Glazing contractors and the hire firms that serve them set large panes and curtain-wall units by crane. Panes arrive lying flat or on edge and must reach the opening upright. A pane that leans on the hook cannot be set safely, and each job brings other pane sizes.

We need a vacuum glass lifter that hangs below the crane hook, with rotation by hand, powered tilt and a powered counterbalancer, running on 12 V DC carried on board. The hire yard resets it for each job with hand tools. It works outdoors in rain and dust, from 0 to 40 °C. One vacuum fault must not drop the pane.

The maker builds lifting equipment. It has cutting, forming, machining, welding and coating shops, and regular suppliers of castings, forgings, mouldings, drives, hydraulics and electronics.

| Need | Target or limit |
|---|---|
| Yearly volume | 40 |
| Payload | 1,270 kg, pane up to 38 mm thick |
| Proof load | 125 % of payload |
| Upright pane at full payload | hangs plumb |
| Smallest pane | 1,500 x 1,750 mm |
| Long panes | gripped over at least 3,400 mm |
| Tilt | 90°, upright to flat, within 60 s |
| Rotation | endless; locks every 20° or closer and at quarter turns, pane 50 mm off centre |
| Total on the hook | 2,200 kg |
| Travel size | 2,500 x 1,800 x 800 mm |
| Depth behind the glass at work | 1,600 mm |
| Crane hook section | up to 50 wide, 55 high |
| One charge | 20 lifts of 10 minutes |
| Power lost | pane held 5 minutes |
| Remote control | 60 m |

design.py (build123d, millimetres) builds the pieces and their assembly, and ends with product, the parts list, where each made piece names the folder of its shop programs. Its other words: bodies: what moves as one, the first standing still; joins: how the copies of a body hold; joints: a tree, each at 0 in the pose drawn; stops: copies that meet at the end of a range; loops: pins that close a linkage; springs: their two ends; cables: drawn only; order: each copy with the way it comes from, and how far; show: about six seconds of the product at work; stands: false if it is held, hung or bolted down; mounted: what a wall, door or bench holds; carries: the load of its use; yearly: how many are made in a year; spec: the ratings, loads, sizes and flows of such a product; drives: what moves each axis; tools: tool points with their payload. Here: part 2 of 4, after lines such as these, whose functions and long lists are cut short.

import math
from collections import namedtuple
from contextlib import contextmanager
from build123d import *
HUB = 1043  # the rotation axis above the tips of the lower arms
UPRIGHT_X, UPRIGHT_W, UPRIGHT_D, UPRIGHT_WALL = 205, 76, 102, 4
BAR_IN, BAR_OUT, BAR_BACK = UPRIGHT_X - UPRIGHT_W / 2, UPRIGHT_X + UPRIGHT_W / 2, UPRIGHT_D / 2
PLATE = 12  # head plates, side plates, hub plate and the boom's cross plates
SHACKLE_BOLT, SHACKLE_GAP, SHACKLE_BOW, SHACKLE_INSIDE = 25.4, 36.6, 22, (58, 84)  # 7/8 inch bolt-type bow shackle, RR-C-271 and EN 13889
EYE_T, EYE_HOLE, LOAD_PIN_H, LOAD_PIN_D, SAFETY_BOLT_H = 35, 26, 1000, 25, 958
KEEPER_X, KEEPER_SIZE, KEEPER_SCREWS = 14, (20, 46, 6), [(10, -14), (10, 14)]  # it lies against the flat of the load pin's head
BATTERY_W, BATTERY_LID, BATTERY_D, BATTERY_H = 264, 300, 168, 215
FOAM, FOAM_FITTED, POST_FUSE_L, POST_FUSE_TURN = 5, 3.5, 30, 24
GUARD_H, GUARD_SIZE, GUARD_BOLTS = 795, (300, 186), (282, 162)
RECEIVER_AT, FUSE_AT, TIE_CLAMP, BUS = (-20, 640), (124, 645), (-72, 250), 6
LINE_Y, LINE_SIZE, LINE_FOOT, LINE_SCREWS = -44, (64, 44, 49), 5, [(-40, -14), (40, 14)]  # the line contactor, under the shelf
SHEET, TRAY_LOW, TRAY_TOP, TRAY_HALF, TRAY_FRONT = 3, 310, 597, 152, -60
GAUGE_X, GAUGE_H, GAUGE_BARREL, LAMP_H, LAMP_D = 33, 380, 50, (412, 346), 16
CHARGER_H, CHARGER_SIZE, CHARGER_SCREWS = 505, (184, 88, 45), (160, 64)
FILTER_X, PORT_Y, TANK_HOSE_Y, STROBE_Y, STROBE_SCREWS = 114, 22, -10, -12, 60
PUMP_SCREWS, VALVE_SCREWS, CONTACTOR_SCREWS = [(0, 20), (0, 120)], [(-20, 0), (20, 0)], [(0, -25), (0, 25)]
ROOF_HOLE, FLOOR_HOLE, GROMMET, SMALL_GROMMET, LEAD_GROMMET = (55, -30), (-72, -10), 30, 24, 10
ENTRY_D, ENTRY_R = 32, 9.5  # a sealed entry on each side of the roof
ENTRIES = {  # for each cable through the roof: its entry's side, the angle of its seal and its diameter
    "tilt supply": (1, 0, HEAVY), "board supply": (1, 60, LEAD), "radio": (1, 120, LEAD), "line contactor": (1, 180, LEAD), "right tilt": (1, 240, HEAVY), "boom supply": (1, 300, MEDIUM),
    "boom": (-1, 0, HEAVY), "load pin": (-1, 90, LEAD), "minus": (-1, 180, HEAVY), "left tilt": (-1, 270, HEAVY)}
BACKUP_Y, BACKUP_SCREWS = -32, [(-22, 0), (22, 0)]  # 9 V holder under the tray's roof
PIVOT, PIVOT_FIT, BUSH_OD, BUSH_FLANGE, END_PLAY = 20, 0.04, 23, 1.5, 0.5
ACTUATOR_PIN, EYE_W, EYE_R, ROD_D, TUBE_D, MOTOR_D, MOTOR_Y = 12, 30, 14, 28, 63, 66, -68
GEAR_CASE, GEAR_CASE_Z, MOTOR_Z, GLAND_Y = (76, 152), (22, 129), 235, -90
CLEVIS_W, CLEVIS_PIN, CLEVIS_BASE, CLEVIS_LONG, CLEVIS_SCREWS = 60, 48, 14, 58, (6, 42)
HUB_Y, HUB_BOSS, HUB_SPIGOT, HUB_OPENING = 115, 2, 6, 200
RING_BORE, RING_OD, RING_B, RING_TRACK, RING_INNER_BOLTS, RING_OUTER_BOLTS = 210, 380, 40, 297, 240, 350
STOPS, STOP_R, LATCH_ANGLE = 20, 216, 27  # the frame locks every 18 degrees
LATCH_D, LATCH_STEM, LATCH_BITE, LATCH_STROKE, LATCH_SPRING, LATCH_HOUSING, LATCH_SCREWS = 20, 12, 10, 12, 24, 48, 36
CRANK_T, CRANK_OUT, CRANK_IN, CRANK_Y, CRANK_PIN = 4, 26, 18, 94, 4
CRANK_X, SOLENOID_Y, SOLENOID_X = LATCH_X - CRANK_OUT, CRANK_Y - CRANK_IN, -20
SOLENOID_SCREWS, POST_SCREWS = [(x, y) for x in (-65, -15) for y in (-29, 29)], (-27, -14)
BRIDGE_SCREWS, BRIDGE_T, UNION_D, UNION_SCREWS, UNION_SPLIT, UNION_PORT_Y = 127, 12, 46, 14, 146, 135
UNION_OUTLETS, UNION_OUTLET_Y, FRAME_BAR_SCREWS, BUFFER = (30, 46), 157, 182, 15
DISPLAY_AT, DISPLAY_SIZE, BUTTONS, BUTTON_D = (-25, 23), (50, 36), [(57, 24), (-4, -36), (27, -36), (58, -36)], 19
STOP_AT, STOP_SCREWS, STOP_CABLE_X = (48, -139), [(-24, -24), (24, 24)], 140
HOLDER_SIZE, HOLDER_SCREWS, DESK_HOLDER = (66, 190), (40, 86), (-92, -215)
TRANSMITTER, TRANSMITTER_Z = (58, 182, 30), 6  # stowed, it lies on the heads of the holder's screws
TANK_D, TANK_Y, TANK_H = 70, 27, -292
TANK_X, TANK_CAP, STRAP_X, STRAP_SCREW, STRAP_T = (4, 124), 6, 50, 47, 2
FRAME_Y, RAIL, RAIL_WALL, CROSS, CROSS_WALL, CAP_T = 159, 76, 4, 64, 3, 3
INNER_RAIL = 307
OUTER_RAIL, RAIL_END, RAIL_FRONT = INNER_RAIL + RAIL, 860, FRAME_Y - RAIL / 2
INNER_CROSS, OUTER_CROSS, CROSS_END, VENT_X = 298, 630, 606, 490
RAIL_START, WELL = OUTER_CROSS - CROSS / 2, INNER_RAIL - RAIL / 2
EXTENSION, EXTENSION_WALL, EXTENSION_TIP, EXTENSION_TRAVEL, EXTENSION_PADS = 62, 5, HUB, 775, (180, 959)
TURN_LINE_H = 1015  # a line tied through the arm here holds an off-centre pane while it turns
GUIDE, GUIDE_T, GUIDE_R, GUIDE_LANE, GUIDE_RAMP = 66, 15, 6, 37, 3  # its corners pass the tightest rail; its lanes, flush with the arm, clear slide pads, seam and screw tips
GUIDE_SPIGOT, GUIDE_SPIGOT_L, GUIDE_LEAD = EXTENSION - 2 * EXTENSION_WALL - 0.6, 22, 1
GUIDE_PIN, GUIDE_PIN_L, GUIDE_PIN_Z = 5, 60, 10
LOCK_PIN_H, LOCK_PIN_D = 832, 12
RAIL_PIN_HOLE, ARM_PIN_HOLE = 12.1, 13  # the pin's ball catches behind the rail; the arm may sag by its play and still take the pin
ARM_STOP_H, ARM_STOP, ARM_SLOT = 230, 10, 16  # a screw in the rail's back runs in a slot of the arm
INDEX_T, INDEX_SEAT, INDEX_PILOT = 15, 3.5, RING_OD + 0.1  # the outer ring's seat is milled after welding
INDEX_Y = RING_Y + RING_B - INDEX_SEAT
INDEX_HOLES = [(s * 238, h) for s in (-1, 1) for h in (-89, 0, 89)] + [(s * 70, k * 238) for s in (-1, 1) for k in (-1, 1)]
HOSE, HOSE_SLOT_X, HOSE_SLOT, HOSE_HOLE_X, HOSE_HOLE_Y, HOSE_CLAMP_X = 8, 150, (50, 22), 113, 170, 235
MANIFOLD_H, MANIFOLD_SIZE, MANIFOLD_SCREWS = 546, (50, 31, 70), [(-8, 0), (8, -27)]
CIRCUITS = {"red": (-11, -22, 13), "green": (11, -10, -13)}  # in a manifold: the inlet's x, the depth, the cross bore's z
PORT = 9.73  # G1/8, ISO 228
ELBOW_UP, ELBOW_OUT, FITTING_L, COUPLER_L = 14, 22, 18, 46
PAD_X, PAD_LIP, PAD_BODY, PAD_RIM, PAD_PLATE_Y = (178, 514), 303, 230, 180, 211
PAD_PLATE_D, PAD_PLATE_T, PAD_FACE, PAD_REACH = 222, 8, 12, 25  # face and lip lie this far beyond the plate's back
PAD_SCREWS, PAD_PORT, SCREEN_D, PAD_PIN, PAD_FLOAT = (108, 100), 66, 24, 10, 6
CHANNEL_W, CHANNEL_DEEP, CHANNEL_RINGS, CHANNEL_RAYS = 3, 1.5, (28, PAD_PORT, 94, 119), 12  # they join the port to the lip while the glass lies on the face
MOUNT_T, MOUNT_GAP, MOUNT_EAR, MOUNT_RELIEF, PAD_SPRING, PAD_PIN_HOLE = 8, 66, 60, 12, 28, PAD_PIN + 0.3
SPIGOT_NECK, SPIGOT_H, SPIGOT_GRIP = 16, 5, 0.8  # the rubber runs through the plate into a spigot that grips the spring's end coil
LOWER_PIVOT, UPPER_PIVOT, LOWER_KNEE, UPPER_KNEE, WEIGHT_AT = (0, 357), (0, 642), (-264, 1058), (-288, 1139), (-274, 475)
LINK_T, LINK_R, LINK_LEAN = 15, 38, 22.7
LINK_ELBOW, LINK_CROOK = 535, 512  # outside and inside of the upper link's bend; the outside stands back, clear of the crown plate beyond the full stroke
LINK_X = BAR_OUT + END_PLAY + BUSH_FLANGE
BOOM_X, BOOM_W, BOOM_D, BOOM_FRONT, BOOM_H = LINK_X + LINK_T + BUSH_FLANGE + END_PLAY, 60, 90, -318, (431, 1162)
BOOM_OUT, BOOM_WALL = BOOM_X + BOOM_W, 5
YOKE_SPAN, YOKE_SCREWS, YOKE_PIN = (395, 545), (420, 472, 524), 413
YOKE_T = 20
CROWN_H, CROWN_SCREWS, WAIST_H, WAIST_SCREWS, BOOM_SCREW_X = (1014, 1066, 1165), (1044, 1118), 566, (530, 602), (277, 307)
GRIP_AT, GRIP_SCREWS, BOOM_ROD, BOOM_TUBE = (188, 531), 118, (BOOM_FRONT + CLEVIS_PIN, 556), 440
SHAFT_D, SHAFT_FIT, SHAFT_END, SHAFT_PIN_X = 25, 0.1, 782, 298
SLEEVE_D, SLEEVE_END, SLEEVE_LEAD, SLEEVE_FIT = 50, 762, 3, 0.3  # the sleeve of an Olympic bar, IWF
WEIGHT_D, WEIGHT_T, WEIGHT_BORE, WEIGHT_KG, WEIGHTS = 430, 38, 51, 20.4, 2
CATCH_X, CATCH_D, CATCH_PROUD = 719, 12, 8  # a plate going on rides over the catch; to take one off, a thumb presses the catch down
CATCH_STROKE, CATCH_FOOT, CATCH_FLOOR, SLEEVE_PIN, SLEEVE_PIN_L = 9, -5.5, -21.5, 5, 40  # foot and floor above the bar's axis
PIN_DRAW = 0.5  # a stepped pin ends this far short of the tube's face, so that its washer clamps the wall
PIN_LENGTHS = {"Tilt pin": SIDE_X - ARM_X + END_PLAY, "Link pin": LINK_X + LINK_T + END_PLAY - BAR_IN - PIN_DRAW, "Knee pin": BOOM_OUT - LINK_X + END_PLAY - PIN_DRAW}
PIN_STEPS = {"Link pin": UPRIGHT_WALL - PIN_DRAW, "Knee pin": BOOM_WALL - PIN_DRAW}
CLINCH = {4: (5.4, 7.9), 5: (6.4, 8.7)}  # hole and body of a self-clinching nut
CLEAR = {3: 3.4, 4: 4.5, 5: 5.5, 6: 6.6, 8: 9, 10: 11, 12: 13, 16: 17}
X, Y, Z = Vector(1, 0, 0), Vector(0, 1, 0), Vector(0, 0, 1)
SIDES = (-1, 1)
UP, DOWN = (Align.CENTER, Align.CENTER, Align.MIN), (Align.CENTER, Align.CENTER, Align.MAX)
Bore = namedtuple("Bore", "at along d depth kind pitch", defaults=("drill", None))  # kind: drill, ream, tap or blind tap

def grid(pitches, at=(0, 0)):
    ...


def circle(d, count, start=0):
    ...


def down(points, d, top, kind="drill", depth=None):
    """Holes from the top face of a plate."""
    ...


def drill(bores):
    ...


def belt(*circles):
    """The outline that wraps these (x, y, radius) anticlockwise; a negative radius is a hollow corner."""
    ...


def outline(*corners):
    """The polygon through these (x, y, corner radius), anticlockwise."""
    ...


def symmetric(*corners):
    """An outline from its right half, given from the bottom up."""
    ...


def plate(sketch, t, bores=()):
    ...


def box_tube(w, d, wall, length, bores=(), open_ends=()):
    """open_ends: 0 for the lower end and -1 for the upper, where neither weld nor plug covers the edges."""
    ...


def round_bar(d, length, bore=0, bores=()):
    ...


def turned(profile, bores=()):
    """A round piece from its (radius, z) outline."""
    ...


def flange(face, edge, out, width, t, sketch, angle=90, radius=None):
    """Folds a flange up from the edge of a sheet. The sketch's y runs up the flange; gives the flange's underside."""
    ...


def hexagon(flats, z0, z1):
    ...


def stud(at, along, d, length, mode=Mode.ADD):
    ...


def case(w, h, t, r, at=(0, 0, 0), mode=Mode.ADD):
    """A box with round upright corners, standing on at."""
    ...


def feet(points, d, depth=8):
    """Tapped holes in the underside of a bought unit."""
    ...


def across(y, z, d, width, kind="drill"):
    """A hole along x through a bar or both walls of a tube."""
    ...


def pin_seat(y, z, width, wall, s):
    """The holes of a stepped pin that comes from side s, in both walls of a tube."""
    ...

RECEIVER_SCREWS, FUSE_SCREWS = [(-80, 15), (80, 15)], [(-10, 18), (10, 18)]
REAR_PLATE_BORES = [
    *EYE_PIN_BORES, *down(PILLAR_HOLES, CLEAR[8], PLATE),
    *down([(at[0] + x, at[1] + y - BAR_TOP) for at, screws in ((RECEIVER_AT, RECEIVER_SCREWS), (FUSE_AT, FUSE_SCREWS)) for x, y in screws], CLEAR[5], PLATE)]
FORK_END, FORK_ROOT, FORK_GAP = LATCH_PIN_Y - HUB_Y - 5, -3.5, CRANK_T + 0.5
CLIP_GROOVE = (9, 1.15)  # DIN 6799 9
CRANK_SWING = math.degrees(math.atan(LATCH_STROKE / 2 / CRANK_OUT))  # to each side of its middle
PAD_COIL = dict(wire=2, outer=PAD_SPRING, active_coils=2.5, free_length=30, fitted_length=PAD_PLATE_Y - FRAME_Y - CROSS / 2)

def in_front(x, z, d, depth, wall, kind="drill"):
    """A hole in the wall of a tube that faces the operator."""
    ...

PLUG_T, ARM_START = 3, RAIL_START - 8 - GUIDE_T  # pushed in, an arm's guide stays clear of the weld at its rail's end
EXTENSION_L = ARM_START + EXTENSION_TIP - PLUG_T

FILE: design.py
EXTENSION_BORES = [
    *[across(0, ARM_START + LOCK_PIN_H - out, ARM_PIN_HOLE, EXTENSION) for out in (0, EXTENSION_TRAVEL)],
    *[across(0, ARM_START + h, PAD_PIN_HOLE, EXTENSION) for h in EXTENSION_PADS],
    across(0, ARM_START + TURN_LINE_H, ARM_PIN_HOLE, EXTENSION),
    *[Bore((s * EXTENSION / 2, 0, GUIDE_PIN_Z), (-s, 0, 0), GUIDE_PIN, EXTENSION_WALL) for s in SIDES]]
ARM_SLOT_AT, ARM_SLOT_L = ARM_START + ARM_STOP_H - EXTENSION_TRAVEL / 2, EXTENSION_TRAVEL + ARM_STOP  # at each end of it a pin hole is in line


def make_extension_arm():
    with BuildPart() as part:
        add(box_tube(EXTENSION, EXTENSION, EXTENSION_WALL, EXTENSION_L, EXTENSION_BORES))
        with BuildSketch(Plane.XZ):
            with Locations((0, ARM_SLOT_AT)):
                SlotOverall(ARM_SLOT_L, ARM_SLOT, rotation=90)
        extrude(amount=-EXTENSION, mode=Mode.SUBTRACT)
    return part.part


GUIDE_BORES = [across(0, GUIDE_PIN_Z, CLEAR[GUIDE_PIN], GUIDE_SPIGOT)]


def guide_outline():
    half, lane = GUIDE / 2, GUIDE_LANE / 2
    ramp = [(EXTENSION / 2, lane, 7.5), (half, lane + GUIDE_RAMP, 1.5)]
    corner = [*ramp, (half, half, GUIDE_R), *[(y, x, r) for x, y, r in ramp[::-1]]]
    return symmetric(*[(x, -y, r) for x, y, r in corner[::-1]], *corner)


def guide_spigot():
    return symmetric(*[(GUIDE_SPIGOT / 2, s * GUIDE_SPIGOT / 2, GUIDE_R) for s in SIDES])


def make_arm_guide():
    with BuildPart() as part:
        extrude(guide_outline(), amount=GUIDE_T, dir=-Z)
        extrude(guide_spigot(), amount=GUIDE_SPIGOT_L, dir=Z)
        chamfer(part.edges().group_by(Axis.Z)[0] + part.edges().group_by(Axis.Z)[-1], GUIDE_LEAD)
        drill(GUIDE_BORES)
    return part.part


def pad_holes(*places):
    return [across(0, z, PAD_PIN_HOLE, CROSS) for z in places]


def stub_bores(start):
    return pad_holes(PAD_X[1] - start) + [in_front(0, VENT_X - start, 10, CROSS, CROSS_WALL)]


INNER_CROSS_L, OUTER_CROSS_L = 2 * WELL, 2 * WELL + RAIL
SHORT_STUB_X, LONG_STUB_X = OUTER_RAIL + RAIL / 2, INNER_RAIL + RAIL / 2
INNER_CROSS_BORES = [
    *pad_holes(*[WELL + s * PAD_X[0] for s in SIDES]), *[in_front(0, WELL + s * HOSE_CLAMP_X, 3, CROSS, CROSS_WALL, "tap") for s in SIDES],
    *[Bore((-CROSS / 2, HOSE_HOLE_Y - FRAME_Y, WELL + s * HOSE_HOLE_X), (1, 0, 0), SMALL_GROMMET, CROSS_WALL) for s in SIDES]]
OUTER_CROSS_BORES = pad_holes(*[WELL + RAIL + s * PAD_X[0] for s in SIDES])


def make_inner_cross_tube():
    with BuildPart() as part:
        add(box_tube(CROSS, CROSS, CROSS_WALL, INNER_CROSS_L, INNER_CROSS_BORES))
        with BuildSketch(Plane.XZ):
            with Locations(*[(0, WELL + s * HOSE_SLOT_X) for s in SIDES]):
                SlotOverall(*HOSE_SLOT, rotation=90)
        extrude(amount=CROSS, mode=Mode.SUBTRACT)
    return part.part


def make_outer_cross_tube():
    return box_tube(CROSS, CROSS, CROSS_WALL, OUTER_CROSS_L, OUTER_CROSS_BORES)


def make_short_stub():
    return box_tube(CROSS, CROSS, CROSS_WALL, CROSS_END - CAP_T - SHORT_STUB_X, stub_bores(SHORT_STUB_X))


def make_long_stub():
    return box_tube(CROSS, CROSS, CROSS_WALL, CROSS_END - CAP_T - LONG_STUB_X, stub_bores(LONG_STUB_X))


def make_stub_cap():
    half = CROSS / 2 - 1.5
    return plate(symmetric((half, -half, 4.5), (half, half, 4.5)), CAP_T)


RING_SCREWS = circle(RING_OUTER_BOLTS, STOPS, 180 / STOPS)
INDEX_OPENING = RING_TRACK + 18  # the seat bears on the outer ring alone
INDEX_BORES = down(INDEX_HOLES, 6, INDEX_T)
SEAT_BORES = [bore for d, points in ((12, RING_SCREWS), (8, [(0, s * FRAME_BAR_SCREWS) for s in SIDES])) for bore in down(points, d, INDEX_T, "tap", INDEX_T - INDEX_SEAT)]


def index_outline():
    high = INNER_CROSS - CROSS / 2  # the corners are cut away for the pad mounts and the hoses
    half = [(92, high, 0), (92, 234, 10), (170, 190, 10), (WELL, 190, 0)]
    with BuildSketch(mode=Mode.PRIVATE) as sketch:
        add(symmetric(*[(x, -h, r) for x, h, r in half], *half[::-1]))
        Circle(INDEX_OPENING / 2, mode=Mode.SUBTRACT)
        with PolarLocations(STOP_R, STOPS, 90 - LATCH_ANGLE):
            RectangleRounded(LATCH_D + 5, LATCH_D + 0.6, 5, mode=Mode.SUBTRACT)
    return sketch.sketch


def make_index_plate():
    with BuildPart() as part:
        extrude(index_outline(), amount=INDEX_T, dir=Z)
        Cylinder(INDEX_PILOT / 2, INDEX_SEAT, align=UP, mode=Mode.SUBTRACT)
        drill(INDEX_BORES + SEAT_BORES)
    return part.part


UNION_BAR_T = 6
UNION_BAR_BORES = down([(0, s * FRAME_BAR_SCREWS) for s in SIDES], CLEAR[8], UNION_BAR_T) + down([(0, s * UNION_SCREWS) for s in SIDES], CLEAR[4], UNION_BAR_T)


def make_union_bar():
    end, waist = FRAME_BAR_SCREWS + 14, RING_BORE / 2  # its ends pass between the tips of the ring's screws
    return plate(symmetric((18, -end, 10), (23, -waist, 50), (23, waist, 50), (18, end, 10)), UNION_BAR_T, UNION_BAR_BORES)


def manifold_bores():
    w, t, long = MANIFOLD_SIZE
    bores = [Bore((x, -t, z), (0, 1, 0), CLEAR[4], t) for x, z in MANIFOLD_SCREWS]
    for x, y, z in CIRCUITS.values():
        bores += [Bore((s * w / 2, y, z), (-s, 0, 0), PORT, 8, "blind tap") for s in SIDES] + [Bore((x, y, long / 2), (0, 0, -1), PORT, 8, "blind tap")]
        bores += [across(y, z, 6, w), Bore((x, y, long / 2), (0, 0, -1), 6, long / 2 - z)]
    return bores


def make_manifold():
    with BuildPart() as part:
        Box(*MANIFOLD_SIZE, align=(Align.CENTER, Align.MAX, Align.CENTER))
        drill(manifold_bores())
    return part.part


# A pad's own z runs from the back of its plate toward the glass, its x along the tube, and its port lies on +y.
PAD_PLATE_BORES = down(grid(PAD_SCREWS), 6, PAD_PLATE_T, "tap") + down([(0, PAD_PORT)], PORT, PAD_PLATE_T, "tap") + down([(0, 0)], SPIGOT_NECK, PAD_PLATE_T)
SPIGOT_R = (PAD_SPRING - 2 * PAD_COIL["wire"] + SPIGOT_GRIP) / 2
SPIGOT_PROFILE = [(SPIGOT_R, 0), (SPIGOT_R - 0.1, 2 - SPIGOT_H), (SPIGOT_R - 1.5, -SPIGOT_H), (0, -SPIGOT_H)]
PAD_PROFILE = [(SPIGOT_NECK / 2, PAD_PLATE_T), (PAD_PLATE_D / 2, PAD_PLATE_T), (PAD_PLATE_D / 2, 0), (PAD_RIM / 2, 0), (PAD_RIM / 2 + 1, -3), (PAD_BODY / 2, -3),
               (PAD_LIP / 2, PAD_REACH - 1.5), (PAD_LIP / 2, PAD_REACH), (PAD_LIP / 2 - 6, PAD_REACH), (PAD_BODY / 2 + 6, PAD_FACE), (0, PAD_FACE), *SPIGOT_PROFILE[::-1], (SPIGOT_NECK / 2, 0)]


def make_pad_plate():
    return round_bar(PAD_PLATE_D, PAD_PLATE_T, bores=PAD_PLATE_BORES)


def make_pad():
    inner, outer = CHANNEL_RINGS[0], CHANNEL_RINGS[-1]
    with BuildPart() as part:
        add(turned(PAD_PROFILE, [Bore((0, PAD_PORT, PAD_FACE), (0, 0, -1), SCREEN_D - 0.5, PAD_FACE - PAD_PLATE_T)]))
        with BuildSketch(Plane.XY.offset(PAD_FACE)):
            for r in CHANNEL_RINGS[::-1]:
                Circle(r + CHANNEL_W / 2)
                Circle(r - CHANNEL_W / 2, mode=Mode.SUBTRACT)
            with PolarLocations((inner + outer) / 2, CHANNEL_RAYS):
                Rectangle(outer - inner, CHANNEL_W)
        extrude(amount=-CHANNEL_DEEP, mode=Mode.SUBTRACT)
    return part.part


MOUNT_R = 9.5
PAD_WASHER = (12, 1.6, 6.4)  # it keeps the tips of the mount's screws off the rubber
MOUNT_SPRING_BORES = down([(0, 0)], PAD_SPRING + 1, MOUNT_T)
MOUNT_PIN = PAD_PLATE_Y - FRAME_Y  # the cross pin above the plate, with the spring stretched out


def make_pad_mount():
    edge, ear, (long, wide) = MOUNT_GAP / 2 - MOUNT_R, MOUNT_EAR / 2, PAD_SCREWS
    root, r, foot = edge - MOUNT_RELIEF / 2, MOUNT_RELIEF / 2 - 0.1, ear + MOUNT_RELIEF
    half = [(ear, edge, 0), (ear, root, r), (foot, root, r), (foot, wide / 2 + 10, 6), (long / 2 + 14, wide / 2 + 10, 12)]
    pin = MOUNT_PIN - MOUNT_T - MOUNT_R
    with BuildSketch() as cheek:
        add(belt((-ear, 0, 0), (ear, 0, 0), (ear - 3, 10, 3), (0, pin, 14), (3 - ear, 10, 3)))
        with Locations((0, pin - PAD_FLOAT / 2)):
            SlotCenterToCenter(PAD_FLOAT, PAD_PIN_HOLE, rotation=90, mode=Mode.SUBTRACT)
    with BuildPart() as part:
        extrude(symmetric(*[(x, -y, r) for x, y, r in half], *half[::-1]), amount=MOUNT_T, dir=Z)
        for s in SIDES:
            flange(Plane.XY, (0, s * edge), (0, s), MOUNT_EAR, MOUNT_T, cheek.sketch, radius=MOUNT_R)
        drill(down(grid(PAD_SCREWS), CLEAR[6], MOUNT_T) + MOUNT_SPRING_BORES)
    return part.part


def make_pad_spring():
    return round_bar(PAD_SPRING, PAD_COIL["fitted_length"], PAD_SPRING - 2 * PAD_COIL["wire"])


# ---------------------------------------------------------------- counterbalancer

LOWER_LINK_L = math.dist(LOWER_PIVOT, LOWER_KNEE)
LINK_WAY = Vector(0, -math.sin(math.radians(LINK_LEAN)), math.cos(math.radians(LINK_LEAN)))  # up the straight part of the upper links
LINK_BACK = LINK_WAY.cross(X)
UPPER_SPAN = Vector(0, *UPPER_KNEE) - Vector(0, *UPPER_PIVOT)
UPPER_END = (UPPER_SPAN.dot(LINK_WAY), -UPPER_SPAN.dot(LINK_BACK))
LOWER_LINK_BORES = down([(0, 0), (LOWER_LINK_L, 0)], BUSH_OD, LINK_T, "ream")
UPPER_LINK_BORES = down([(0, 0), UPPER_END], BUSH_OD, LINK_T, "ream") + [Bore((s, -LINK_R, LINK_T / 2), (0, 1, 0), 6, 17, "blind tap") for s in YOKE_SCREWS]


def make_lower_link():
    return plate(belt((0, 0, LINK_R), (LOWER_LINK_L, 0, 32)), LINK_T, LOWER_LINK_BORES)


def make_upper_link():
    return plate(belt((0, 0, LINK_R), (LINK_ELBOW, 0, LINK_R), (*UPPER_END, 27), (LINK_CROOK, LINK_R + 15, -15)), LINK_T, UPPER_LINK_BORES)


YOKE_LINK_SCREWS = [(k * (LINK_X + LINK_T / 2), s) for k in SIDES for s in YOKE_SCREWS]
YOKE_BORES = down(YOKE_LINK_SCREWS, CLEAR[6], YOKE_T) + down([(0, YOKE_PIN + y) for y in CLEVIS_SCREWS], 10, YOKE_T, "tap")


def make_yoke_plate():
    half = LINK_X + LINK_T + 1
    return plate(symmetric((half, YOKE_SPAN[0], 4), (half, YOKE_SPAN[1], 4)), YOKE_T, YOKE_BORES)


BOOM_Y, BOOM_MID, BOOM_L = BOOM_FRONT + BOOM_D / 2, BOOM_X + BOOM_W / 2, BOOM_H[1] - BOOM_H[0]


def boom_bores(side):
    return [
        *[bore for y, h in (UPPER_KNEE, LOWER_KNEE) for bore in pin_seat(y - BOOM_Y, h - BOOM_H[0], BOOM_W, BOOM_WALL, -side)],
        across(WEIGHT_AT[0] - BOOM_Y, WEIGHT_AT[1] - BOOM_H[0], SHAFT_D, BOOM_W, "ream"),
        *[in_front(side * (x - BOOM_MID), h - BOOM_H[0], 5, BOOM_D, BOOM_WALL, "tap") for x in BOOM_SCREW_X for h in CROWN_SCREWS + WAIST_SCREWS],
        *[Bore((side * (SHAFT_PIN_X - BOOM_MID), s * BOOM_D / 2, WEIGHT_AT[1] - BOOM_H[0]), (0, -s, 0), 8.2, BOOM_WALL) for s in SIDES]]


def make_left_boom_tube():
    return box_tube(BOOM_W, BOOM_D, BOOM_WALL, BOOM_L, boom_bores(-1))


def make_right_boom_tube():
    return box_tube(BOOM_W, BOOM_D, BOOM_WALL, BOOM_L, boom_bores(1))


def boom_screws(heights):
    return [(s * x, h) for s in SIDES for x in BOOM_SCREW_X for h in heights]


CROWN_BORES = down([(x, h - CROWN_H[0]) for x, h in boom_screws(CROWN_SCREWS)], CLEAR[5], PLATE)


def make_crown_plate():
    arch, top = CROWN_H[1] - CROWN_H[0], CROWN_H[2] - CROWN_H[0]
    return plate(symmetric((200, arch, 55), (230, 0, 6), (BOOM_OUT, 0, 6), (BOOM_OUT, top, 8)), PLATE, CROWN_BORES)


GRIP_HOLES = [(s * GRIP_AT[0] + k * GRIP_SCREWS / 2, GRIP_AT[1]) for s in SIDES for k in SIDES]
WAIST_BORES = [
    *down([(x, h - WAIST_H) for x, h in boom_screws(WAIST_SCREWS)], CLEAR[5], PLATE), *down([(x, h - WAIST_H) for x, h in GRIP_HOLES], 6, PLATE, "tap"),
    *down(grid(HOLDER_SCREWS), 4, PLATE, "tap"), *down([(0, BOOM_ROD[1] - y - WAIST_H) for y in CLEVIS_SCREWS], 10, PLATE, "tap")]


def make_waist_plate():
    half = [(48, 102, 10), (112, 50, 130), (BOOM_OUT, 50, 6)]
    window = [(38, -42, 4), (62, -42, 14), (100, -9, 70), (156, -4, 3.5), (156, 4, 3.5), (100, 9, 70), (62, 42, 14), (38, 42, 4)]
    with BuildPart() as part:
        extrude(symmetric(*[(x, -y, r) for x, y, r in half], *half[::-1]), amount=PLATE, dir=Z)
        for s in SIDES:
            extrude(outline(*[(s * x, y, r) for x, y, r in window[::s]]), amount=PLATE, dir=Z, mode=Mode.SUBTRACT)
        drill(WAIST_BORES)
    return part.part


# A weight bar's own z runs outward, and its x points up.
SHAFT_L, SHAFT_LEAD, SLEEVE_L = SHAFT_END - BOOM_X, 1.5, SLEEVE_END - BOOM_OUT
SHAFT_ROUNDS = [(SHAFT_D - SHAFT_FIT, 0, BOOM_W), (SHAFT_D - SLEEVE_FIT, BOOM_W, SHAFT_L)]  # diameter, from, to
SHAFT_BORES = [
    in_front(0, SHAFT_PIN_X - BOOM_X, 9.5, SHAFT_D, SHAFT_D), across(0, CATCH_X - BOOM_X, CATCH_D + 0.5, SHAFT_D), in_front(0, CATCH_X - BOOM_X, SLEEVE_PIN, SHAFT_D, SHAFT_D)]
CATCH_BORE = Bore((SLEEVE_D / 2, 0, CATCH_X - BOOM_OUT), (-1, 0, 0), CATCH_D, SLEEVE_D / 2 - CATCH_FLOOR - 0.3)  # the spring stands in its point
SLEEVE_BORES = [  # a drain, and the cross pin's holes
    Bore((x * SLEEVE_D / 2, y * SLEEVE_D / 2, CATCH_X - BOOM_OUT), (-x, -y, 0), d, SLEEVE_D / 2) for x, y, d in ((-1, 0, 4), (0, -1, SLEEVE_PIN), (0, 1, SLEEVE_PIN))]


def make_weight_shaft():
    (r, _), *rounds = [(d / 2, z) for d, *ends in SHAFT_ROUNDS for z in ends]
    return turned([(0, 0), (r - SHAFT_LEAD, 0), (r, SHAFT_LEAD), *rounds, (0, SHAFT_L)], SHAFT_BORES)


def make_weight_sleeve():
    r, bore = SLEEVE_D / 2, SHAFT_D / 2
    with BuildPart() as part:
        add(turned([(bore, 0), (r, 0), (r, SLEEVE_L - SLEEVE_LEAD), (r - SLEEVE_LEAD, SLEEVE_L), (bore, SLEEVE_L)], [CATCH_BORE, *SLEEVE_BORES]))
        with Locations(Plane(Vector(CATCH_BORE.at) - X * CATCH_BORE.depth, z_dir=-X)):
            Cone(CATCH_D / 2, 0, 0.3 * CATCH_D, align=UP, mode=Mode.SUBTRACT)
    return part.part


CATCH_TOP, CATCH_SHANK, CATCH_SLOT = SLEEVE_D / 2 + CATCH_PROUD, CATCH_D - 0.1, SLEEVE_PIN + 0.4
CATCH_RAMP = [(CATCH_D / 2, CATCH_TOP - CATCH_STROKE), (2 - CATCH_D / 2, CATCH_TOP)]  # it faces the end of the bar
CATCH_COIL = dict(wire=0.9, outer=11, active_coils=4, free_length=20, fitted_length=CATCH_FOOT - CATCH_FLOOR)

def make_weight_catch():
    r = CATCH_SHANK / 2
    with BuildPart() as part:
        add(turned([(0, CATCH_FOOT), (r - 0.3, CATCH_FOOT), (r, CATCH_FOOT + 0.3), (r, CATCH_TOP - 0.5), (r - 0.5, CATCH_TOP), (0, CATCH_TOP)]))
        with BuildSketch(Plane.XZ):
            Polygon(CATCH_RAMP[0], (CATCH_D / 2, CATCH_TOP), CATCH_RAMP[1], align=None)
            with Locations((0, CATCH_STROKE / 2)):
                SlotOverall(CATCH_STROKE + SLEEVE_PIN, CATCH_SLOT, rotation=90)
        extrude(amount=CATCH_D, both=True, mode=Mode.SUBTRACT)
    return part.part


def make_catch_spring():
    return round_bar(CATCH_COIL["outer"], CATCH_COIL["fitted_length"], CATCH_COIL["outer"] - 2 * CATCH_COIL["wire"])


# ---------------------------------------------------------------- standard parts

SCREW_HEADS = {  # across, high, key
    "ISO4762": {3: (5.5, 3, 2.5), 4: (7, 4, 3), 5: (8.5, 5, 4), 6: (10, 6, 5), 8: (13, 8, 6), 10: (16, 10, 8), 12: (18, 12, 10)},
    "ISO7380": {3: (5.7, 1.65, 2), 4: (7.6, 2.2, 2.5), 5: (9.5, 2.75, 3), 6: (10.5, 3.3, 4), 8: (14, 4.4, 5), 10: (17.5, 5.5, 6)},
    "ISO4017": {8: (13, 5.3, 0), 12: (18, 7.5, 0), 16: (24, 10, 0), SHACKLE_BOLT: (38, 16, 0)}}


def make_screw(standard, d, length):
    wide, high, key = SCREW_HEADS[standard][d]
    with BuildPart() as part:
        Cylinder(d / 2, length, align=DOWN)
        if standard == "ISO4017":
            hexagon(wide, 0, high)
        elif standard == "ISO4762":
            Cylinder(wide / 2, high, align=UP)
        else:
            add(turned([(0, 0), (wide / 2, 0), (wide / 2, 0.15 * high), (0.45 * wide, 0.4 * high), (0.2 * wide + 0.3, high), (0, high)]))
        if key:
            with BuildSketch(Plane.XY.offset(high)):
                RegularPolygon(key / 2, 6, major_radius=False)
            extrude(amount=-0.55 * high, mode=Mode.SUBTRACT)
    return part.part


def make_tapping_screw():
    return turned([(0, -9.5), (0.3, -9.5), (1.45, -7.2), (1.45, 0), (2.8, 0), (2.8, 1.4), (1.8, 2.4), (0, 2.4)])


def make_nut(d, flats, high, collar=0):
    with BuildPart() as part:
        hexagon(flats, 0, high)
        Cylinder(0.46 * flats, high + collar, align=UP)
        Cylinder(d / 2, high + collar, align=UP, mode=Mode.SUBTRACT)
    return part.part


def make_clinch_nut(d):
    shank, body = CLINCH[d]
    return turned([(d / 2, -0.9), (shank / 2, -0.9), (shank / 2, 0), (body / 2, 0), (body / 2, 2), (d / 2, 2)])


def make_shoulder_screw(d, length, thread, thread_l):
    with BuildPart() as part:
        Cylinder(d / 2 - 0.02, length, align=UP)
        Cylinder(thread / 2, thread_l, align=DOWN)
        stud((0, 0, length), Z, 1.5 * d + 0.5, 0.75 * d)
        with BuildSketch(Plane.XY.offset(length + 0.75 * d)):
            RegularPolygon(d / 4, 6, major_radius=False)
        extrude(amount=-0.4 * d, mode=Mode.SUBTRACT)
    return part.part


def make_bush(length):
    low = BUSH_FLANGE - length
    return turned([(PIVOT / 2, low), (BUSH_OD / 2 - 0.3, low), (BUSH_OD / 2 + 0.025, low + 0.6), (BUSH_OD / 2 + 0.025, 0), (15, 0), (15, BUSH_FLANGE), (PIVOT / 2, BUSH_FLANGE)])


def make_e_clip():
    with BuildPart() as part:
        add(round_bar(18.5, 1.1, CLIP_GROOVE[0]))
        with Locations((9, 0, 0)):
            Box(18, 7.6, 1.1, align=UP, mode=Mode.SUBTRACT)
    return part.part


def make_tube_plug(w, d, wall):
    with BuildPart() as part:
        case(w, d, PLUG_T, 2 * wall)
        chamfer(part.edges().group_by(Axis.Z)[-1], 1.5)
        case(w - 2 * wall + 0.08, d - 2 * wall + 0.08, 11, wall + 0.04, (0, 0, -11))  # its soft ribs are 1 larger than the bore
        case(w - 2 * wall - 4, d - 2 * wall - 4, 11, wall, (0, 0, -11), Mode.SUBTRACT)
    return part.part


def make_grommet(hole):
    r, lip = hole / 2, min(1.2, hole / 20)
    return turned([(r - 2, -SHEET - 1.5), (r + lip, -SHEET - 1.5), (r + lip, -SHEET), (r, -SHEET), (r, 0), (r + 2.5, 0), (r + 2.5, 1.5), (r - 2, 1.5)])


def entry_seal(name):
    """Where a cable passes its entry, from the entry's middle."""
    return Vector(ENTRY_R, 0).rotate(Axis.Z, ENTRIES[name][1])


def make_cable_entry(side):
    r = ENTRY_D / 2
    seals = [Bore(entry_seal(name) + Z * 3, (0, 0, -1), d, SHEET + 5) for name, (s, angle, d) in ENTRIES.items() if s == side]
    return turned([(0, -SHEET - 1.5), (r + 1.2, -SHEET - 1.5), (r + 1.2, -SHEET), (r, -SHEET), (r, 0), (r + 3, 0), (r + 2, 3), (0, 3)], seals)


def make_buffer():
    with BuildPart() as part:
        Cylinder(BUFFER / 2, BUFFER, align=UP)
        stud((0, 0, -10), Z, 4, BUFFER + 20)
    return part.part


def make_tie_mount():
    with BuildPart() as part:
        case(26, 30, 3, 3)
        for s in SIDES:
            case(6, 18, 9, 1, (s * 9, 0, 0))
        with Locations((0, 0, 5)):
            Box(26, 8, 2.5, mode=Mode.SUBTRACT)  # for the tie
        drill(down([(0, 0)], CLEAR[4], 3))
    return part.part


def make_bar_pin():
    with BuildPart() as part:
        Cylinder(3.98, BOOM_D + 8, align=DOWN)
        chamfer(part.edges().group_by(Axis.Z)[0], 1.2)
        with Locations((3.1, 0, -BOOM_D - 1.5)):
            Sphere(1.6)  # sprung ball
        Cylinder(6, 9, align=UP)
        with Locations((0, -12, 6)):
            Torus(13, 1)
    return part.part


PAD_PIN_GRIP, CLIP_WIRE = MOUNT_GAP + 2 * MOUNT_T, 2
CLIP_Z = -PAD_PIN_GRIP - 0.3 - CLIP_WIRE / 2


def knob(z):
    return [(7, z), (7, z + 8), (10, z + 11), (10, z + 19), (7, z + 22), (0, z + 22)]


def make_pad_pin():
    r, tip = PAD_PIN / 2 - 0.02, -PAD_PIN_GRIP - 8
    return turned([(0, tip), (r - 1.2, tip), (r, tip + 1.2), (r, 0), *knob(0)], [across(0, CLIP_Z, CLIP_WIRE + 0.1, PAD_PIN)])


def make_pad_clip():
    with BuildPart() as part:
        with BuildLine() as wire:
            bends = [(-11, 0), (22, 0), (22, 9), (14, 9), (5, 4), (0, 7), (-5, 4), (-10, 8)]
            FilletPolyline(*[(x, y, CLIP_Z) for x, y in bends], radius=3.5)
        with BuildSketch(Plane((-11, 0, CLIP_Z), z_dir=X)):
            Circle(CLIP_WIRE / 2)
        sweep(path=wire.wire())
    return part.part


ARM_PIN_L = RAIL + 10


def make_arm_pin():
    r = LOCK_PIN_D / 2 - 0.02
    with BuildPart() as part:
        add(turned([(0, -ARM_PIN_L), (r - 1.2, -ARM_PIN_L), (r, 1.2 - ARM_PIN_L), (r, 0), *knob(0)]))
        stud((r - 2, 0, -RAIL - 2), X, 3.4, 2, Mode.SUBTRACT)
        with Locations((r - 1.6, 0, -RAIL - 2)):
            Sphere(1.6)
    return part.part


def make_elbow():
    with BuildPart() as part:
        Cylinder(PORT / 2, 5.5, align=DOWN)
        hexagon(13, 0, 5)
        stud((0, 0, 5), Z, 11, ELBOW_UP - 5)
        stud((-7, 0, ELBOW_UP), X, 14, ELBOW_OUT + 7)
        stud((0, 0, -5.5), Z, 5, ELBOW_UP + 5.5, Mode.SUBTRACT)
        stud((-3, 0, ELBOW_UP), X, HOSE + 0.2, ELBOW_OUT + 3, Mode.SUBTRACT)
    return part.part


def make_fitting(length, sleeve=0):
    with BuildPart() as part:
        Cylinder(PORT / 2, 6, align=DOWN)
        hexagon(14, 0, 7)
        Cylinder(6, length, align=UP)
        if sleeve:
            stud((0, 0, 12), Z, 16, sleeve)
        stud((0, 0, -6), Z, 5, length + 6, Mode.SUBTRACT)
        stud((0, 0, length), -Z, HOSE + 0.2, 12, Mode.SUBTRACT)
    return part.part


def make_twin_clamp(d):
    with BuildPart() as part:
        case(40, 14, 11, 3)
        for s in SIDES:
            with Locations((s * 10, 0, 0)):
                Box(d + 0.2, 14, d + 0.6, align=UP, mode=Mode.SUBTRACT)
        drill(down([(0, 0)], CLEAR[3], 11))
    return part.part


def make_tank_strap():
    r = TANK_D / 2 + STRAP_T
    with BuildPart() as part:
        with BuildSketch(Plane.YZ):
            Rectangle(STRAP_SCREW + 9, SHEET, align=(Align.MAX, Align.MIN))
            with Locations((0, r)):
                Circle(r)
                Circle(TANK_D / 2, mode=Mode.SUBTRACT)
        extrude(amount=10, both=True)
        drill(down([(0, -STRAP_SCREW)], CLEAR[5], SHEET))
    return part.part


def make_grip():
    half = GRIP_SCREWS / 2
    side = symmetric((half - 16, 24, 8), (half - 10, 0, 0), (half + 12, 0, 0), (half + 10, 14, 3), (half - 4, 36, 12))
    with BuildPart() as part:
        extrude(Plane.XZ * side, amount=10, both=True)
        drill(down([(s * half, 0) for s in SIDES], CLEAR[6], 40) + down([(s * half, 0) for s in SIDES], 11.5, 40, depth=30))
    return part.part


# ---------------------------------------------------------------- bought units

def make_shackle():
    r, foot = (SHACKLE_INSIDE[0] + SHACKLE_BOW) / 2, Vector(-(SHACKLE_GAP + SHACKLE_BOW) / 2 - 1, 18)
    to_centre = Vector(0, SHACKLE_BOLT / 2 + SHACKLE_INSIDE[1] - SHACKLE_INSIDE[0] / 2) - foot
    leg = to_centre.normalized().rotate(Axis.Z, math.degrees(math.asin(r / to_centre.length))) * math.sqrt(to_centre.length ** 2 - r ** 2)
    x, z, _ = foot + leg
    with BuildPart() as part:
        with BuildLine(Plane.XZ) as bow:
            Line((foot.X, foot.Y), (x, z))
            TangentArc((x, z), (-x, z), tangent=(leg.X, leg.Y))
            Line((-x, z), (-foot.X, foot.Y))
        with BuildSketch(Plane(bow.wire() @ 0, z_dir=bow.wire() % 0)):
            Circle(SHACKLE_BOW / 2 - 0.5)
        sweep(path=bow.wire())
        for s in SIDES:
            stud((s * SHACKLE_GAP / 2, 0, 0), X * s, 54, SHACKLE_BOW + 2)
        stud((-60, 0, 0), X, SHACKLE_BOLT + 0.3, 120, Mode.SUBTRACT)
    return part.part


LOAD_PIN_L = UPRIGHT_D + 2 * PLATE + END_PLAY  # the nut tightens on its shoulder, and leaves the gauged length free


def make_load_pin():
    r = LOAD_PIN_D / 2 - 0.02
    with BuildPart() as part:
        add(turned([(0, -LOAD_PIN_L - 26), (8, -LOAD_PIN_L - 26), (8, -LOAD_PIN_L), (r - 1, -LOAD_PIN_L), (r, 1 - LOAD_PIN_L), (r, 0), (18, 0), (18, 13), (17, 14), (0, 14)]))
        case(10, 36, 14, 0, (KEEPER_X + 5, 0, 0), Mode.SUBTRACT)  # the flat lies along the direction that it measures
    return part.part


def make_actuator_case(tube):
    """Rear eye at the origin, the rod toward -z, the motor on -y."""
    (w, d), (top, low) = GEAR_CASE, GEAR_CASE_Z
    middle = w / 2 - d / 2
    with BuildPart() as part:
        case(w, d, low - top, 24, (0, middle, -low))
        chamfer(part.edges().group_by(Axis.Z)[0] + part.edges().group_by(Axis.Z)[-1], 4)
        for seam in (48, 83, 117):  # joints of the gear case
            case(w + 2, d + 2, 1.5, 24, (0, middle, -seam), Mode.SUBTRACT)
            case(w - 2, d - 2, 1.5, 23, (0, middle, -seam))
        stud((0, MOTOR_Y, -low), -Z, MOTOR_D, MOTOR_Z - low)
        case(TUBE_D, TUBE_D, tube - low, 22, (0, 0, -tube))
        extrude(Plane.YZ * belt((-EYE_R, -top, 0), (EYE_R, -top, 0), (0, 0, EYE_R)), amount=EYE_W / 2, both=True)
        stud((0, GLAND_Y, -top), Z, 20, 14)
        stud((0, 0, -tube), Z, ROD_D + 0.1, tube - low, Mode.SUBTRACT)
        drill([across(0, 0, ACTUATOR_PIN + 0.05, EYE_W)])
    return part.part


ROD_NECK = 24  # from the pin to the bright rod


def make_actuator_rod(length):
    return turned([(0, ROD_NECK), (ROD_D / 2, ROD_NECK), (ROD_D / 2, length), (0, length)])


def make_actuator_eye():
    r = EYE_W / 2
    return turned([(0, -EYE_R), (r - 5, -EYE_R), (r - 1, 4 - EYE_R), (r - 1, ROD_NECK - 8), (r, ROD_NECK - 8), (r, ROD_NECK), (0, ROD_NECK)],
                  [across(0, 0, ACTUATOR_PIN + 0.05, EYE_W)])


RING_THREADS = down(circle(RING_INNER_BOLTS, STOPS), 12, RING_B, "tap")
RING_SINK = 12


def make_slewing_inner_ring():
    r, bore, c = RING_TRACK / 2, RING_BORE / 2, RING_B / 2
    return turned([(bore + 1, 0), (r - 0.25, 0), (r - 0.25, c - 11), (r + 11, c), (r - 0.25, c + 11), (r - 0.25, RING_B), (bore, RING_B), (bore, 1)], RING_THREADS)


def make_slewing_outer_ring():
    r, rim, c = RING_TRACK / 2 + 0.25, RING_OD / 2, RING_B / 2
    bores = [Bore((x, y, 0), (0, 0, 1), d, depth) for x, y in RING_SCREWS for d, depth in ((13.5, RING_B), (20, RING_SINK))]
    return turned([(r, 0), (rim - 2, 0), (rim, 2), (rim, RING_B - 2), (rim - 2, RING_B), (r, RING_B), (r, c + 11), (r + 10.85, c), (r, c - 11)], bores)


UNION_L = INDEX_Y + INDEX_T - BUFFER - HUB_Y  # the rotor floats on its stator; two rubber buffers only carry it round
STATOR_THREADS = feet([(s * UNION_SCREWS, 0) for s in SIDES], 5, 10) + [Bore((0, s * UNION_D / 2, UNION_PORT_Y - HUB_Y), (0, -s, 0), PORT, 7, "blind tap") for s in SIDES]
ROTOR_THREADS = down([(0, s * UNION_SCREWS) for s in SIDES], 4, UNION_L, "blind tap", 12)


def make_union_stator():
    with BuildPart() as part:
        case(UNION_D, UNION_D, UNION_SPLIT - HUB_Y, 12)
        stud((0, 0, UNION_SPLIT - HUB_Y), -Z, 16.1, 20, Mode.SUBTRACT)
        drill(STATOR_THREADS)
    return part.part


def make_union_rotor():
    start, outlet = UNION_SPLIT - HUB_Y + 0.3, UNION_OUTLET_Y - HUB_Y
    with BuildPart() as part:
        stud((0, 0, start), Z, UNION_D, UNION_L - start)
        stud((0, 0, start), -Z, 16, 20)
        case(2 * UNION_OUTLETS[1] + 18, 40, 16, 2, (0, 0, outlet - 8))  # four outlets for each circuit
        drill(ROTOR_THREADS + [Bore((s * x, k * 20, outlet), (0, -k, 0), HOSE + 0.2, 14) for s in SIDES for k in SIDES for x in UNION_OUTLETS])
    return part.part


SOLENOID_Z, SOLENOID_L, PLUNGER_D = HUB_Y - SOLENOID_Y, 112, 16
PLUNGER_PIN = CRANK_X + CRANK_IN * math.tan(math.radians(CRANK_SWING)) - SOLENOID_X


def make_solenoid_body():
    """Its foot lies on z = 0 and its plunger points along +x."""
    with BuildPart() as part:
        case(66, 70, 4, 4, (-40, 0, 0))
        case(56, 28, SOLENOID_Z, 2, (-40, 0, 0))
        stud((0, 0, SOLENOID_Z), -X, 46, SOLENOID_L - 14)
        stud((0, 0, SOLENOID_Z), -X, 36, SOLENOID_L)
        for k in range(5):  # rubber boot
            stud((10 * k, 0, SOLENOID_Z), X, 28, 10)
            stud((10 * k + 3, 0, SOLENOID_Z), X, 36 - k, 5)
        stud((50, 0, SOLENOID_Z), -X, PLUNGER_D + 0.1, 100, Mode.SUBTRACT)
        drill(down(SOLENOID_SCREWS, CLEAR[5], 4))
    return part.part


def make_solenoid_plunger():
    with BuildPart() as part:
        stud((-41, 0, SOLENOID_Z), X, PLUNGER_D, 100)
        stud((50, 0, SOLENOID_Z), X, LATCH_STEM, PLUNGER_PIN - 45)
        with Locations((PLUNGER_PIN + 4, 0, SOLENOID_Z)):
            Box(32, FORK_GAP, PLUNGER_D, mode=Mode.SUBTRACT)
        stud((PLUNGER_PIN, -10, SOLENOID_Z), Y, CRANK_PIN - 0.02, 20, Mode.SUBTRACT)
    return part.part


BATTERY_POST = (105, -92)  # x, y


def make_battery():
    with BuildPart() as part:
        case(BATTERY_W, BATTERY_D, BATTERY_H, 6)
        case(BATTERY_LID, BATTERY_D, 30, 6, (0, 0, BATTERY_H - 30))
        for s in SIDES:
            stud((s * BATTERY_POST[0], BATTERY_POST[1] - BAR_BACK + BATTERY_D / 2, BATTERY_H), Z, 18, 16)
    return part.part


CHARGER_THREADS, RECEIVER_THREADS, FUSE_THREADS = feet(grid(CHARGER_SCREWS), 4), feet(RECEIVER_SCREWS, 5, 10), feet(FUSE_SCREWS, 5, 10)
PUMP_THREADS, VALVE_THREADS, CONTACTOR_THREADS = feet(PUMP_SCREWS, 5), feet(VALVE_SCREWS, 5), feet(CONTACTOR_SCREWS, 5)
STROBE_HOLES, STOP_THREADS, BACKUP_THREADS = [(s * STROBE_SCREWS / 2, 0) for s in SIDES], feet(STOP_SCREWS, 4), feet(BACKUP_SCREWS, 3, 6)
SENSOR_PORT = Bore((0, 8, 60), (0, 0, -1), PORT, 8, "blind tap")
PORT_Z, TANK_PORT_Z, GAUGE_PORT_Z = BAR_BACK - PORT_Y, 54, 48


def make_charger():
    w, h, t = CHARGER_SIZE
    with BuildPart() as part:
        case(w, h, t, 8)
        chamfer(part.edges().group_by(Axis.Z)[-1], 4)
        for k in range(-3, 4):  # cooling ribs
            case(w - 30, 4, 3, 1, (0, 10 * k, t - 3), Mode.SUBTRACT)
        for s in SIDES:
            stud((s * w / 2, 0, t / 2), X * s, 16, 20)  # mains inlet and outlet gland
        drill(CHARGER_THREADS)
    return part.part


def make_receiver():
    with BuildPart() as part:
        case(220, 76, 58, 6)
        chamfer(part.edges().group_by(Axis.Z)[-1], 3)
        drill(RECEIVER_THREADS)
    return part.part


def make_transmitter():
    w, long, t = TRANSMITTER
    with BuildPart() as part:
        case(w, long, t, 12, (0, long / 2, 0))
        chamfer(part.edges().group_by(Axis.Z)[0] + part.edges().group_by(Axis.Z)[-1], 3)
        for x, y in [(s * 12, 56 + 24 * k) for s in SIDES for k in range(4)]:  # keys
            case(15, 15, 2, 3, (x, y, t))
        stud((-11, 30, t), Z, 20, 4)  # start
        case(38, 24, 0.6, 2, (0, 158, t - 0.6), Mode.SUBTRACT)
    return part.part


def make_transmitter_stop():
    return turned([(0, 0), (8, 0), (8, 4), (13, 5), (13, 10), (10, 12), (0, 12)])


FUSE_TERMINALS = {"in": (0, 30), "tilt": (-21, -30), "counterweight": (-7, -30), "board": (7, -30), "charger": (21, -30)}


def make_fuse_block():
    with BuildPart() as part:
        case(60, 84, 28, 5)
        for x, y in FUSE_TERMINALS.values():
            stud((x, y, 28), Z, 8, 10)
        drill(FUSE_THREADS)
    return part.part


def make_pump():
    with BuildPart() as part:
        case(62, 58, 78, 8, (0, 29, 0))
        case(34, 80, 12, 4, (0, 94, 0))
        stud((0, 58, 36), Y, 54, 86)
        for s in SIDES:
            stud((s * 14, 0, PORT_Z), -Y, 7, 12)
        drill(PUMP_THREADS)
    return part.part


def make_valve():
    with BuildPart() as part:
        case(60, 40, 60, 3)
        for s in SIDES:
            stud((s * 19, -8, 60), Z, 20, 24)  # coils
            stud((s * 14, 20, PORT_Z), Y, 7, 12)
            stud((s * 30, 0, GAUGE_PORT_Z), X * s, 5, 5)  # gauge, on either side
        for z in (PORT_Z, TANK_PORT_Z):  # pads and tank
            stud((0, -20, z), -Y, 7, 8)
        drill(VALVE_THREADS + [SENSOR_PORT])
    return part.part


def make_vacuum_sensor():
    with BuildPart() as part:
        Cylinder(PORT / 2, 7, align=DOWN)
        Cylinder(6, 26, align=UP)
        hexagon(12, 26, 32)
    return part.part


CONTACTOR_STUDS, CONTACTOR_SOCKET, DRIVER_SOCKETS = (-22, -8), 14, (6, 20)  # minus and plus; the motors' plugs


def motor_switch(sockets):
    with BuildPart() as part:
        case(58, 70, 42, 4)
        for x in CONTACTOR_STUDS:
            stud((x, 35, 32), Y, 8, 8)
        with Locations(*[(x, 39, 32) for x in sockets]):
            Box(12, 8, 16)
        drill(CONTACTOR_THREADS)
    return part.part


def make_contactor():
    return motor_switch([CONTACTOR_SOCKET])


def make_tilt_driver():
    return motor_switch(DRIVER_SOCKETS)


LINE_POLES, LINE_STUDS, LINE_PLUG = {"tilt": -14, "counterweight": 2}, {"in": 19, "out": 37}, (20, -10)


def make_line_contactor():
    """Its own y runs to the front, and its z downward."""
    w, d, t = LINE_SIZE
    with BuildPart() as part:
        case(w + 30, d, LINE_FOOT, 4)
        case(w, d, t, 4)
        for y in LINE_POLES.values():
            for z in LINE_STUDS.values():
                stud((w / 2, y, z), X, 8, 8)
        drill(down(LINE_SCREWS, CLEAR[5], LINE_FOOT))
    return part.part


def make_filter():
    with BuildPart() as part:
        add(turned([(0, -82), (4, -82), (4, -72), (11, -66), (12.5, -30), (14, -30), (14, 0), (LAMP_D / 2, 0), (LAMP_D / 2, 12), (3.5, 12), (3.5, 20), (0, 20)]))
        stud((0, 0, -16), X, 7, 19)
    return part.part


def make_strobe():
    with BuildPart() as part:
        case(84, 42, 20, 18)
        fillet(part.edges().group_by(Axis.Z)[-1], 8)
        drill(down(STROBE_HOLES, CLEAR[4], 20) + down(STROBE_HOLES, 7.6, 20, depth=10))
    return part.part


def make_backup_battery():
    with BuildPart() as part:
        case(58, 30, 22, 2)
        drill(BACKUP_THREADS)
    return part.part


GAUGE_DIAL, GAUGE_DEEP = 48, 32


def make_gauge_case():
    r = GAUGE_BARREL / 2
    return turned([(0, -GAUGE_DEEP - 8), (2.5, -GAUGE_DEEP - 8), (2.5, -GAUGE_DEEP), (r, -GAUGE_DEEP), (r, 0), (r + 3, 0), (r + 3, 4), (r + 1, 6), (GAUGE_DIAL / 2, 6), (GAUGE_DIAL / 2, 0), (0, 0)])


def make_gauge_dial():
    with BuildPart() as part:
        Cylinder(GAUGE_DIAL / 2 - 0.1, 1, align=UP)
        with BuildSketch():
            with PolarLocations(20, 11, -45, 270, endpoint=True):
                Rectangle(4, 0.8)
            Circle(1)
        extrude(amount=1, mode=Mode.SUBTRACT)
    return part.part


def make_gauge_needle():
    with BuildPart() as part:
        Cylinder(1, 1, align=UP)
        extrude(Pos(0, 0, 1) * belt((0, 0, 3), (-13, 13, 0.5)), amount=1.5, dir=Z)
    return part.part


def make_lamp():
    return turned([(0, -24), (LAMP_D / 2, -24), (LAMP_D / 2, 0), (10, 0), (10, 2), (7, 5), (0, 6)])


def make_button():
    r = BUTTON_D / 2
    return turned([(0, -30), (r - 1, -30), (r - 1, -16), (r, -16), (r, 0), (11, 0), (11, 1.2), (10.2, 2), (7.6, 2), (7.6, 1), (7.2, 1), (7.2, 2.3), (0, 2.8)])


def make_display():
    with BuildPart() as part:
        case(DISPLAY_SIZE[0] + 12, DISPLAY_SIZE[1] + 12, 8, 2, (0, 0, -8))
        case(DISPLAY_SIZE[0] - 1, DISPLAY_SIZE[1] - 1, SHEET - 0.5, 2)
    return part.part


STOP_BOX = (68, 68, 53)


def make_stop_box():
    with BuildPart() as part:
        case(*STOP_BOX, 6)
        chamfer(part.edges().group_by(Axis.Z)[-1], 2)
        drill(down(grid((52, 52)), 6, STOP_BOX[2], depth=4) + STOP_THREADS)
    return part.part


def make_stop_head():
    return turned([(0, 0), (14, 0), (14, 10), (10, 10), (10, 20), (20, 22), (20, 30), (15, 34), (0, 35)])


def make_stop_gland():
    with BuildPart() as part:
        hexagon(22, 0, 5)
        add(turned([(0, 5), (10.5, 5), (10.5, 15), (7, 19), (0, 19)]))
    return part.part


def make_cable_gland():
    with BuildPart() as part:
        Cylinder(6, 8, align=DOWN)
        hexagon(15, 0, 4)
        add(turned([(0, 4), (7, 4), (7, 14), (5, 17), (0, 17)]))
        stud((0, 0, -8), Z, BUS + 0.2, 25, Mode.SUBTRACT)
    return part.part


CLIP_T, CLIP_LOOP = 1, (9, 24)  # it lies under a bolt of the guard, with the loop beside the guard's edge


def make_cable_clip():
    edge = (GUARD_SIZE[0] - GUARD_BOLTS[0]) / 2
    with BuildPart() as part:
        case(2 * edge, 16, CLIP_T, 0)
        with BuildSketch(Plane.XZ):
            with Locations((edge + CLIP_LOOP[0] / 2, CLIP_LOOP[1] / 2 + CLIP_T)):
                RectangleRounded(CLIP_LOOP[0] + 2 * CLIP_T, CLIP_LOOP[1] + 2 * CLIP_T, 1.5)
                RectangleRounded(*CLIP_LOOP, 0.5, mode=Mode.SUBTRACT)
        extrude(amount=8, both=True)
        drill(down([(0, 0)], 8.4, CLIP_T))
    return part.part


def make_barb_cap():
    return turned([(0, 0), (2.4, 0), (2.4, -4.5), (4, -4.5), (4, 2), (0, 2)])


def make_battery_pad():
    return plate(symmetric((100, -60, 5), (100, 60, 5)), FOAM)


def make_post_fuse():
    with BuildPart() as part:
        extrude(belt((0, 0, 12), (POST_FUSE_L - 3, -7, 3), (POST_FUSE_L - 3, 7, 3)), amount=14, dir=Z)
        Cylinder(9, 14, align=UP, mode=Mode.SUBTRACT)
    return part.part


def make_weight_plate():
    r, t, bore = WEIGHT_D / 2, WEIGHT_T, WEIGHT_BORE / 2
    face = [(bore, 0), (52, 0), (60, 12), (r - 36, 12), (r - 28, 0), (r - 4, 0), (r, 4)]
    with BuildPart() as part:
        add(turned(face + [(x, t - z) for x, z in face[::-1]]))
        with BuildSketch():
            with PolarLocations(148, 3):
                SlotOverall(130, 52, rotation=90)  # hand holes
        extrude(amount=t, mode=Mode.SUBTRACT)
    return part.part


def make_weight_collar():
    with BuildPart() as part:
        Cylinder(36, 50, align=UP)
        with BuildSketch(Plane.XY.offset(8)):
            with PolarLocations(37, 6):
                RectangleRounded(14, 12, 3)
        extrude(amount=34)
        Cylinder(SLEEVE_D / 2, 50, align=UP, mode=Mode.SUBTRACT)
    return part.part


# ---------------------------------------------------------------- where the copies go, and in what order

PLACES, BODIES, JOINS, STEPS = {}, {"shackle": []}, [], [[]]


def point(x, y, h):
    return Vector(x, y, HUB + h)


def aim(x, y, h, z, x_dir=None):
    return Plane(point(x, y, h), x_dir=x_dir, z_dir=z).location


def front(y, x=0, h=0):
    return aim(x, y, h, -Y, X)


def rear(y, x=0, h=0):
    return aim(x, y, h, Y, X)


def side(x, y=0, h=0):
    return aim(x, y, h, X, Y)


def level(h, x=0, y=0):
    return aim(x, y, h, Z, X)


def on(place, points, z=0, flip=False):
    """Places on a piece: at these points of its own xy plane, z above it."""
    return [place * Pos(x, y, z) * Rot(180 * flip, 0, 0) for x, y in points]


def low_x(s, start, width):
    """The lower x of something that lies from start to start + width on side s."""
    return start if s > 0 else -start - width


def copy(piece, body, place):
    PLACES.setdefault(piece, []).append(place)
    name = f"{piece}-{len(PLACES[piece])}"
    BODIES.setdefault(body, []).append(name)
    return name


def step(names, way, travel, then=(), **words):
    """then: further straight moves, from the end of the first outward."""
    moves = {"path": [Vector(way) * travel, *then]} if then else {"from": Vector(way), "travel": travel}
    STEPS[-1].append({"put": names, **(moves if STEPS[-1] else {}), **words})


def fit(piece, body, places, travel=0, way=None, join=None, then=(), **words):
    """Puts copies in from way, or along their own z; join is (how, the copies that they are joined to)."""
    places = places if isinstance(places, list) else [places]
    names = [copy(piece, body, place) for place in places]
    step(names, way or Plane(places[0]).z_dir, travel, then, **words)
    if join:
        JOINS.extend([name, other, join[0]] for name in names for other in join[1:])
    return names[0]


def fit_unit(parts, travel, way):
    names = [copy(*part) for part in parts]
    step(names, way, travel)
    return names


SCREWS = {}


def screws(standard, d, length, body, places, then=()):
    name = f"{dict(ISO4762='Cap screw', ISO7380='Button screw', ISO4017='Hex bolt')[standard]} M{d}x{length}"
    SCREWS[name] = (standard, d, length)
    return fit(name, body, places, length + 1, then=then)


@contextmanager
def group(name, travel, way, then=()):
    """Built aside, then brought in as one."""
    STEPS.append([])
    yield
    steps = STEPS.pop()
    STEPS[-1].append({"group": name, "steps": steps})
    step(["@" + name], way, travel, then)


def pivot(pin, body, x, y, h, out):
    """A headed pin whose washer lies at x, its head toward out; a screw draws the two together."""
    # These screws, the crank's and all others that shake without a lock nut go in with thread locker
    fit(pin, body, aim(x + out.X * PIN_DRAW * (pin in PIN_STEPS), y, h, out, Z), PIN_LENGTHS[pin] + 1)
    fit("Pin washer", body, aim(x, y, h, -out), 4)
    screws("ISO7380", 10, 20, body, aim(x - 2.5 * out.X, y, h, -out))


def clevis(body, place):
    name = fit("Clevis", body, place, 20)
    screws("ISO4762", 10, 25, body, on(place, [(0, y) for y in CLEVIS_SCREWS], CLEVIS_BASE))
    return name


def actuator_pin(body, x, y, h, s):
    fit("Actuator pin", body, aim(x - s * CLEVIS_W / 2, y, h, X * s), CLEVIS_W + 18)
    fit("Lock nut M10", body, aim(x - s * CLEVIS_W / 2, y, h, X * -s), 18)


def actuator(kind, name, x, top, end, travel, way):
    axis = Vector(0, *top) - Vector(0, *end)
    return fit_unit([(f"{kind} actuator", f"{name} case", aim(x, *top, axis, X)), (f"{kind} actuator rod", f"{name} rod", aim(x, *end, axis, X)),
                     (f"{kind} actuator eye", f"{name} rod", aim(x, *end, axis, X))], travel, way)


HANDS = {-1: "left", 1: "right"}
BAR, HEAD, FRAME, LINKS, BOOM = "lift bar", "tilt head", "pad frame", "upper links", "boom"
